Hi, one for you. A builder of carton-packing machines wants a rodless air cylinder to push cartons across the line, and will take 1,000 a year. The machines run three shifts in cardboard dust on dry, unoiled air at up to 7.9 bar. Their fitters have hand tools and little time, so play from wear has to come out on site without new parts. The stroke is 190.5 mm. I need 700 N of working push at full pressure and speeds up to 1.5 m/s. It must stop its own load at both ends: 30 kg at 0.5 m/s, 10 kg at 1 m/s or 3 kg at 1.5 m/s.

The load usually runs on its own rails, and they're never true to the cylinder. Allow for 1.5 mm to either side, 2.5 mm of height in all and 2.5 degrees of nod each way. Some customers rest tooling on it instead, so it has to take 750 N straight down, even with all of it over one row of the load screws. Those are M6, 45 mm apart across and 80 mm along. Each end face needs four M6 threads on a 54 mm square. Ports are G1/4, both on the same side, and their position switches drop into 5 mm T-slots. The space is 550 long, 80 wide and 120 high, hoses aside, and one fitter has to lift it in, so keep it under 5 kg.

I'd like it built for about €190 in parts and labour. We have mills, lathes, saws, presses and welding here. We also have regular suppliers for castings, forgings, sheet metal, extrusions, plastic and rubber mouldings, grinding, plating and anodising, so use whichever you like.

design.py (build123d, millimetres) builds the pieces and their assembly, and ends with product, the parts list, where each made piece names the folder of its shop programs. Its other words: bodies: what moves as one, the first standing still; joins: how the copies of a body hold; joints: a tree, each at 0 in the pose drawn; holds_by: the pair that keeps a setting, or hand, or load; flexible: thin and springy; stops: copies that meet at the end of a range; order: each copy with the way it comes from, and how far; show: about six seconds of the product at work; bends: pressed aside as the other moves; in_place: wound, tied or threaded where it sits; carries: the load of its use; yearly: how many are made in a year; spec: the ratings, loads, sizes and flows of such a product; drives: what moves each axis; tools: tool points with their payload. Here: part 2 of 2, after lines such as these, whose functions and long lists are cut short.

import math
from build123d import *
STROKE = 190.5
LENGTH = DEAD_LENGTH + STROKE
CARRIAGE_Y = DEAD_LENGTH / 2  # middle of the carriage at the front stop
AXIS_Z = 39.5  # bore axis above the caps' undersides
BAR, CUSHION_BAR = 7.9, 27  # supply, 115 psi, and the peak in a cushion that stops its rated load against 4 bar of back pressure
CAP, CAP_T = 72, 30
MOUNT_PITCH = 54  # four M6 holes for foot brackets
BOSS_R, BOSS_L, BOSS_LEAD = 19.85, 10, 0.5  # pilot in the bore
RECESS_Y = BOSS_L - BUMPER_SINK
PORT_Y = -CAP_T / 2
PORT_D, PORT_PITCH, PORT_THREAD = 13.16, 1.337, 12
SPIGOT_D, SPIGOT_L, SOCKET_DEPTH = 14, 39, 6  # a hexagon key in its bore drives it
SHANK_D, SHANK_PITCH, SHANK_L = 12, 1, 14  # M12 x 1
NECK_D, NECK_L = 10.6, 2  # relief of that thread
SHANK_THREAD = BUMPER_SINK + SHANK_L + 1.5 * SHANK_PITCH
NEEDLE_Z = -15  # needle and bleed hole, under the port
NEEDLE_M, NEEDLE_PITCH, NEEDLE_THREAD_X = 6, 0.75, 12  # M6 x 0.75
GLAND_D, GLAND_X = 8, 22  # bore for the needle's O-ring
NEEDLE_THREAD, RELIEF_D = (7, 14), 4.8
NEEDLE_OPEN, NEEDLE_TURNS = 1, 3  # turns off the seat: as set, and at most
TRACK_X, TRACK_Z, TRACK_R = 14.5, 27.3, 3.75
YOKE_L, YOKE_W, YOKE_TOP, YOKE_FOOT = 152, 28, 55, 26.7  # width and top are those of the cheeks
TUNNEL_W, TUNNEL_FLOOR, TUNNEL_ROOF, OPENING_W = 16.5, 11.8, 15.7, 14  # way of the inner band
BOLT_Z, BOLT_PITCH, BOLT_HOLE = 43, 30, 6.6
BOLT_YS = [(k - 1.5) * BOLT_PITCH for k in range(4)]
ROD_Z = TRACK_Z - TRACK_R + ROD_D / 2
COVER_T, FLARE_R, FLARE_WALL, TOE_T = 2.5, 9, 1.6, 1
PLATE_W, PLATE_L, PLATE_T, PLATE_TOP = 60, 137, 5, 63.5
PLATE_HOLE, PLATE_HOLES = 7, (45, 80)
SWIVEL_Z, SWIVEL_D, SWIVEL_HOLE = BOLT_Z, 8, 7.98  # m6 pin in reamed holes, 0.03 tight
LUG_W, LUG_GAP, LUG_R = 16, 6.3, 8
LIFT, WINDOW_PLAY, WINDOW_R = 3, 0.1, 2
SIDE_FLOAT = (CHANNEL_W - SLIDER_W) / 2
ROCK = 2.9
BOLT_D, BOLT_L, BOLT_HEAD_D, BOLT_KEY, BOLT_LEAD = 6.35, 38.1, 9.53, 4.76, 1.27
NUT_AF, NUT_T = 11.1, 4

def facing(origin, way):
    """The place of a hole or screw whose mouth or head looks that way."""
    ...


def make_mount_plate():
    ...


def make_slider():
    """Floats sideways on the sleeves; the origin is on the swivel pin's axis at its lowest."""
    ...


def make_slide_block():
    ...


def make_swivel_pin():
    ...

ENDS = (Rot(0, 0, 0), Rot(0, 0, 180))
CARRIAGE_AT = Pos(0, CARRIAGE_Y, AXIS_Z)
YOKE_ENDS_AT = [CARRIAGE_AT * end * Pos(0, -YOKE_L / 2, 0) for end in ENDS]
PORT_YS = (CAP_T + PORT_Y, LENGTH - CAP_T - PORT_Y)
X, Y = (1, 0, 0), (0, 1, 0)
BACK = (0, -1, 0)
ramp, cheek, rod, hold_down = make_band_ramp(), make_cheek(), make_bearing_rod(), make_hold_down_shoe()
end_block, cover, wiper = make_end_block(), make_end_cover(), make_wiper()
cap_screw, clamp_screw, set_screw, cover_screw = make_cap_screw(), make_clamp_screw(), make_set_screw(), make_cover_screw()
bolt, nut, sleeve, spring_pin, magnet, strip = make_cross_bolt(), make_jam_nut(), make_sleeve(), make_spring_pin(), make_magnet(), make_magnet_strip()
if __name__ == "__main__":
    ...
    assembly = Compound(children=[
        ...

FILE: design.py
        *[CARRIAGE_AT * end * Pos(0, 0, TUNNEL_FLOOR) * ramp for end in reversed(ENDS)],  # Band ramp
        *[CARRIAGE_AT * facing((x, 0, ROD_Z), Y) * rod for x in (-TRACK_X, TRACK_X)],  # Bearing rod
        *[CARRIAGE_AT * end * cheek for end in reversed(ENDS)],  # Cheek
        *[end * Pos(0, 0, BOLT_Z) * end_block for end in YOKE_ENDS_AT],  # End block
        *[end * hold_down for end in YOKE_ENDS_AT],  # Hold-down shoe
        *[end * cover for end in YOKE_ENDS_AT],  # End cover
        *[end * wiper for end in YOKE_ENDS_AT],  # Wiper
        *[end * facing((0, -COVER_T, BOLT_Z), BACK) * cover_screw for end in YOKE_ENDS_AT],  # Cover screw
        *[CARRIAGE_AT * facing((YOKE_W / 2, y, BOLT_Z), X) * bolt for y in BOLT_YS],  # Cross bolt
        *[CARRIAGE_AT * facing((-YOKE_W / 2 - NUT_T, y, BOLT_Z), X) * nut for y in BOLT_YS],  # Jam nut
        *[CARRIAGE_AT * facing((0, y, BOLT_Z), X) * sleeve for y in BOLT_YS[1:3]],  # Spacer sleeve
        CARRIAGE_AT * Pos(0, 0, SWIVEL_Z) * make_slider(),  # Slider-1
        CARRIAGE_AT * Pos(0, 0, SWIVEL_Z) * Rot(0, 90, 0) * make_slide_block(),  # Slide block-1
        CARRIAGE_AT * facing((-LUG_W / 2, 0, SWIVEL_Z), X) * make_swivel_pin(),  # Swivel pin-1
        CARRIAGE_AT * Pos(0, 0, SWIVEL_Z) * make_mount_plate(),  # Mount plate-1
    ])


def copies(name, *numbers):
    return [f"{name}-{n}" for n in numbers]


def both(*names):
    return [copy for name in names for copy in copies(name, 1, 2)]


def made(folder, material, finish):
    return {"folder": folder, "material": material, "finish": finish}


def put(names, way, travel):
    return {"put": [names] if isinstance(names, str) else names, "from": way, "travel": travel}


BLACK = "#36373c anodised aluminium"
CAP_NAMES = ("Front cap-1", "Rear cap-1")
UP, DOWN, RIGHT, LEFT = [0, 0, 1], [0, 0, -1], [1, 0, 0], [-1, 0, 0]
OUTWARD = {1: [0, -1, 0], 2: [0, 1, 0]}
INWARD = {1: OUTWARD[2], 2: OUTWARD[1]}
SWIVEL_AT = [0, CARRIAGE_Y, AXIS_Z + SWIVEL_Z]

product = {
    "name": "Rodless band cylinder, 40 mm bore, 190.5 mm stroke, with swivel mount",
    "yearly": 1000,
    "pieces": {
        "Barrel": made("barrel", "aluminium 6063-T6", "#dcdddf anodised aluminium"),
        **{name: {**made(folder, "aluminium 6061-T6", BLACK),
                  "threads": [{"male": False, "d": NEEDLE_M, "pitch": NEEDLE_PITCH, "from": [hand * GLAND_X, PORT_Y, NEEDLE_Z], "to": [hand * NEEDLE_THREAD_X, PORT_Y, NEEDLE_Z]},
                              {"male": False, "d": PORT_D, "pitch": PORT_PITCH, "from": [hand * CAP / 2, PORT_Y, 0], "to": [hand * (CAP / 2 - PORT_THREAD), PORT_Y, 0]},
                              {"male": False, "d": SHANK_D, "pitch": SHANK_PITCH, "from": [0, RECESS_Y, 0], "to": [0, BOSS_L - SHANK_THREAD, 0]}]}
           for name, folder, hand in (("Front cap", "front_cap", 1), ("Rear cap", "rear_cap", -1))},
        "Clamp plate": made("clamp_plate", "aluminium 6061-T6", BLACK),
        "Band block": made("band_block", "aluminium 6061-T6", BLACK),
        "Inner band": {**made("inner_band", "stainless spring steel 301", "stainless steel"), "flexible": True},
        "Outer band": {**made("outer_band", "stainless spring steel 301", "stainless steel"), "flexible": True},
        "Cushion spigot": {**made("cushion_spigot", "brass C360", "brass"),
                           "threads": [{"male": True, "d": SHANK_D, "pitch": SHANK_PITCH, "from": [0, 0, -NECK_L], "to": [0, 0, -SHANK_L]}]},
        "Cushion needle": {**made("cushion_needle", "brass C360", "brass"),
                           "threads": [{"male": True, "d": NEEDLE_M, "pitch": NEEDLE_PITCH, "from": [0, 0, NEEDLE_THREAD[0]], "to": [0, 0, NEEDLE_THREAD[1]]}]},
        "Needle collar": made("needle_collar", "brass C360", "brass"),
        "Bumper": made("bumper", "rubber NBR", "black rubber"),
        "Yoke": made("yoke", "aluminium 6063-T6", BLACK),
        "Cheek": made("cheek", "aluminium 6063-T6", BLACK),
        "Piston end": made("piston_end", "aluminium 6061-T6", "aluminium"),
        "Seal retainer": made("seal_retainer", "brass C360", "brass"),
        "Lip seal": made("lip_seal", "rubber NBR", "black rubber"),
        "Wear ring": {**made("wear_ring", "acetal (POM)", "white plastic"), "flexible": True},
        "Band shoe": made("band_shoe", "acetal (POM)", "black plastic"),
        "Band ramp": made("band_ramp", "acetal (POM)", "white plastic"),
        "Hold-down shoe": made("hold_down_shoe", "acetal (POM)", "black plastic"),
        "Bearing rod": made("bearing_rod", "acetal (POM)", "black plastic"),
        "End block": made("end_block", "aluminium 6061-T6", BLACK),
        "End cover": made("end_cover", "PA6-GF30", "black plastic"),
        "Wiper": made("wiper", "rubber NBR", "black rubber"),
        "Spacer sleeve": made("spacer_sleeve", "stainless steel 303", "stainless steel"),
        "Slider": made("slider", "aluminium 6061-T6", BLACK),
        "Slide block": made("slide_block", "phosphor bronze", "bronze"),
        "Mount plate": made("mount_plate", "aluminium 6061-T6", BLACK),
        "Cap screw": {"bought": "ISO4762 M5x35", "finish": "blackened steel"},
        "Clamp screw": {"bought": "countersunk socket screw DIN 7991 M5 x 12", "material": "steel", "finish": "blackened steel", "grams": 2.2,
                        "threads": [{"male": True, "d": 5, "pitch": 0.8, "from": [0, 0, -2.8], "to": [0, 0, -12]}]},
        "Band set screw": {"bought": "ISO4026 M4x6", "finish": "blackened steel"},
        "Cover screw": {"bought": "ISO7380 M5x12", "finish": "blackened steel"},  # tightened to 0.7 N m on the nylon
        "Cross bolt": {"bought": "socket head cap screw 1/4-20 x 1-1/2", "material": "steel", "finish": "blackened steel", "grams": 12,
                       "threads": [{"male": True, "d": BOLT_D, "pitch": BOLT_LEAD, "from": [0, 0, -12.7], "to": [0, 0, -BOLT_L]}]},
        "Jam nut": {"bought": "hexagon jam nut 1/4-20", "material": "steel", "finish": "blackened steel", "grams": 2.3,
                    "threads": [{"male": False, "d": BOLT_D, "pitch": BOLT_LEAD, "from": [0, 0, 0], "to": [0, 0, NUT_T]}]},
        "Swivel pin": {"bought": "ISO2338 8x16"},
        "Spring pin": {"bought": "slotted spring pin ISO 8752 4 x 30, heavy duty, 11.24 kN", "material": "spring steel", "finish": "blackened steel", "grams": 1.8},
        "Plug ball": {"bought": "BALL 4"},
        "Sensing magnet": {"bought": "MAGNET 6x12"},
        "Magnet strip": {"bought": "flexible ferrite magnet strip 3 x 4, cut to length", "material": "bonded ferrite", "finish": "#3a302a plastic", "grams": 19},
        "Needle O-ring": {"bought": "ORING 5.5x1.5", "material": "rubber NBR"},
        "Cap O-ring": {"bought": "O-ring 35 x 2.5, NBR 70", "material": "rubber NBR", "finish": "black rubber", "grams": 0.7},
        "Cushion seal": {"bought": "pneumatic cushion seal 14 x 21 x 5, floating, with check-valve notches", "material": "polyurethane rubber", "finish": "#d8b030 rubber", "grams": 0.8},
    },
    "bodies": {
        "frame": ["Barrel-1"],
        "carriage": ["Yoke-1", "Band shoe-1", *copies("Cross bolt", 1, 2, 3, 4), *copies("Jam nut", 1, 2, 3, 4),
                     *both("Piston end", "Spring pin", "Lip seal", "Wear ring", "Cushion seal", "Seal retainer", "Sensing magnet", "Band ramp", "Bearing rod", "Cheek",
                           "End block", "Hold-down shoe", "End cover", "Wiper", "Cover screw", "Spacer sleeve")],
        "slider": ["Slider-1"],
        "block": ["Slide block-1"],
        "mount": ["Mount plate-1", "Swivel pin-1"],
        "front needle": ["Cushion needle-1", "Needle O-ring-1"],
        "rear needle": ["Cushion needle-2", "Needle O-ring-2"],
    },
    "joins": [
        *[[f"{name}-{n}", cap, how] for n, cap in enumerate(CAP_NAMES, 1)
          for name, how in (("Needle collar", "press"), ("Plug ball", "press"), ("Bumper", "glue"))],
        *[[strip, "Barrel-1", "glue"] for strip in both("Magnet strip")],
        *[[f"{name}-{n}", f"Piston end-{n}", how] for n in (1, 2) for name, how in (("Sensing magnet", "glue"), ("Seal retainer", "press"))],
        *[[f"Spring pin-{n}", other, "press"] for n in (1, 2) for other in ("Yoke-1", f"Piston end-{n}")],
        *[[f"Hold-down shoe-{n}", f"End block-{n}", "press"] for n in (1, 2)],
        ["Swivel pin-1", "Mount plate-1", "press"],
    ],
    "joints": [
        {"name": "stroke", "type": "slide", "on": "frame", "moves": "carriage", "at": [0, CARRIAGE_Y, AXIS_Z], "axis": [0, 1, 0], "range": [0, STROKE]},
        {"name": "side float", "type": "slide", "on": "carriage", "moves": "slider", "at": SWIVEL_AT, "axis": RIGHT, "range": [-SIDE_FLOAT, SIDE_FLOAT]},
        {"name": "lift float", "type": "slide", "on": "slider", "moves": "block", "at": SWIVEL_AT, "axis": UP, "range": [0, LIFT], "holds_by": "load"},
        {"name": "swivel", "type": "hinge", "on": "block", "moves": "mount", "at": SWIVEL_AT, "axis": RIGHT, "range": [-ROCK, ROCK], "holds_by": "load"},
        *[{"name": f"{end} cushion", "type": "screw", "on": "frame", "moves": f"{end} needle", "at": [GLAND_X, y, AXIS_Z + NEEDLE_Z], "axis": RIGHT, "pitch": NEEDLE_PITCH,
           "range": [-360 * NEEDLE_OPEN, 360 * (NEEDLE_TURNS - NEEDLE_OPEN)], "holds_by": [f"Needle O-ring-{n}", cap]}
          for n, end, y, cap in zip((1, 2), ("front", "rear"), PORT_YS, CAP_NAMES)],
    ],
    "stops": [
        {"joint": "stroke", "at": 0, "between": ["Seal retainer-1", "Bumper-1"]},
        {"joint": "stroke", "at": STROKE, "between": ["Seal retainer-2", "Bumper-2"]},
        *[{"joint": "side float", "at": side * SIDE_FLOAT, "between": ["Slider-1", "Yoke-1"]} for side in (-1, 1)],
        *[{"joint": "lift float", "at": at, "between": ["Slide block-1", "Slider-1"]} for at in (0, LIFT)],
        *[{"joint": "swivel", "at": at, "between": ["Mount plate-1", "Cheek-1"]} for at in (-ROCK, ROCK)],
        *[{"joint": f"{end} cushion", "at": 360 * (turns - NEEDLE_OPEN), "between": [f"Cushion needle-{n}", other]}
          for n, end, cap in zip((1, 2), ("front", "rear"), CAP_NAMES) for turns, other in ((0, cap), (NEEDLE_TURNS, f"Needle collar-{n}"))],
    ],
    "bends": [
        *[["Inner band-1", other] for other in ("Yoke-1", *both("Band ramp", "Piston end", "Wear ring", "Lip seal"))],
        *[["Outer band-1", other] for other in ("Yoke-1", "Band shoe-1", *both("Hold-down shoe", "End cover", "Wiper"))],
    ],
    # Supply: compressed air, 7.9 bar at most, through the two ports. The unit has no electric part.
    # Thrust is the piston's area times 6 and 7.9 bar; seals, rods and bands take about 50 N of it.
    # A cushion takes 5 J: 30 kg at 0.5 m/s, 10 kg at 1 m/s, 3 kg at 1.5 m/s.
    # Bore, seals, wear rings, both bands, tracks, sleeves and slide block are greased at assembly (lithium soap, NLGI 2), for unoiled air.
    "drives": [{"joint": "stroke", "by": ["Barrel-1", "Yoke-1"], "rated": 750, "peak": 990, "speed": 1500, "brake": False}],
    "tools": [{"on": "Mount plate-1", "at": [0, CARRIAGE_Y, AXIS_Z + PLATE_TOP], "payload_kg": 30}],
    "order": [
        *[step for n, cap in enumerate(CAP_NAMES, 1) for step in (
            {"group": f"needle {n}", "steps": [{"put": [f"Cushion needle-{n}"]}, put(f"Needle O-ring-{n}", RIGHT, 15)]},
            {"group": f"cap {n}", "steps": [
                {"put": [cap]}, put(f"Cushion spigot-{n}", INWARD[n], 20), put(f"Bumper-{n}", INWARD[n], 45), put(f"Cap O-ring-{n}", INWARD[n], 50),
                put(f"Plug ball-{n}", DOWN, 10), put(f"@needle {n}", RIGHT, 40), put(f"Needle collar-{n}", RIGHT, 10)]},
            {"group": f"piston end {n}", "steps": [
                {"put": [f"Piston end-{n}"]}, put(f"Sensing magnet-{n}", INWARD[n], 40), put(f"Wear ring-{n}", INWARD[n], 50),
                put(f"Lip seal-{n}", OUTWARD[n], 20), put(f"Cushion seal-{n}", OUTWARD[n], 20), put(f"Seal retainer-{n}", OUTWARD[n], 10)]},
            {"group": f"end block {n}", "steps": [{"put": [f"End block-{n}"]}, put(f"Hold-down shoe-{n}", DOWN, 10)]})],
        {"group": "carriage", "steps": [
            {"put": ["Yoke-1"]},
            {"put": ["Inner band-1"], "in_place": "threaded"},
            # the band goes through the empty tunnel; each ramp is slipped over one of its ends and pushed home along it
            *[put(f"Band ramp-{n}", OUTWARD[n], LENGTH) for n in (1, 2)],
            *[put(f"@piston end {n}", OUTWARD[n], 30) for n in (1, 2)],
            put(both("Spring pin"), RIGHT, 40)]},
        {"group": "slider", "steps": [{"put": ["Slider-1"]}, put("Slide block-1", RIGHT, 20)]},
        {"group": "mount", "steps": [
            {"put": ["Mount plate-1"]}, put("@slider", DOWN, 30), put("Swivel pin-1", RIGHT, 40), put(both("Spacer sleeve"), RIGHT, 40)]},
        {"put": ["Barrel-1"]},
        put(both("Magnet strip"), UP, 10),
        put("@carriage", OUTWARD[1], LENGTH),
        *[step for n in (1, 2) for step in (put(f"@cap {n}", OUTWARD[n], 80), put(copies("Cap screw", *range(4 * n - 3, 4 * n + 1)), OUTWARD[n], 45))],
        put(both("Band block"), UP, 20),
        {"put": ["Bearing rod-1"], "path": [[-1.5, 0, 3], [0, 0, 30]]},
        {"put": ["Bearing rod-2"], "path": [[1.5, 0, 3], [0, 0, 30]]},
        put(both("Cheek"), UP, 30),
        put("Band shoe-1", UP, 30),
        put("Outer band-1", UP, 35),
        *[put(f"@end block {n}", UP, 35) for n in (1, 2)],
        put(copies("Cross bolt", 1, 4), RIGHT, 45),
        put(copies("Jam nut", 1, 4), LEFT, 15),
        put(both("Wiper"), UP, 35),
        *[put(f"{name}-{n}", OUTWARD[n], 15) for name in ("End cover", "Cover screw") for n in (1, 2)],
        put(both("Clamp plate"), UP, 15),
        put(copies("Clamp screw", 1, 2, 3, 4), UP, 20),
        put(copies("Band set screw", 1, 2, 3, 4), UP, 15),
        put("@mount", UP, 35),
        put(copies("Cross bolt", 2, 3), RIGHT, 45),
        put(copies("Jam nut", 2, 3), LEFT, 15),
    ],
    "show": [
        {"move": {"stroke": STROKE}, "seconds": 1.6},
        {"move": {"side float": 2, "lift float": 2, "swivel": 2}, "seconds": 0.6},
        {"move": {"side float": -2, "swivel": -2}, "seconds": 0.8},
        {"move": {"side float": 0, "lift float": 0, "swivel": 0}, "seconds": 0.6},
        {"move": {"stroke": 0}, "seconds": 1.6},
        {"move": {"front cushion": 180, "rear cushion": 180}, "seconds": 0.8},
    ],
    "carries": [{"on": ["Mount plate-1"], "newtons": 750}],
    "spec": {
        "size": [LENGTH, CAP, AXIS_Z + PLATE_TOP],
        "grams": 3900,
        "mates": [[cap, face] for cap in CAP_NAMES for face in ("G1/4", f"holes {MOUNT_PITCH}")],
        "work": [{"drive": "stroke", "by": "fluid", "out": "stroke", "travel": STROKE, "newtons": 700, "rated": 990}],  # the working load is 70% of the full thrust
        "loads": [{"in": "Barrel-1", "bar": BAR}, *[{"in": cap, "bar": CUSHION_BAR} for cap in CAP_NAMES],
                  {"on": "Mount plate-1", "newtons": 990, "way": [0, 1, 0]},
                  {"on": "Mount plate-1", "newtons": 750, "way": DOWN, "at": [PLATE_HOLES[0] / 2, CARRIAGE_Y, AXIS_Z + PLATE_TOP]}],
        "flows": [{"of": "air", "bar": BAR, "in": [CAP / 2 - 2, y, AXIS_Z], "out": [0, y + way * (RECESS_Y + SPIGOT_L - PORT_Y), AXIS_Z], "bore": 6}
                  for y, way in zip(PORT_YS, (1, -1))],
    },
}
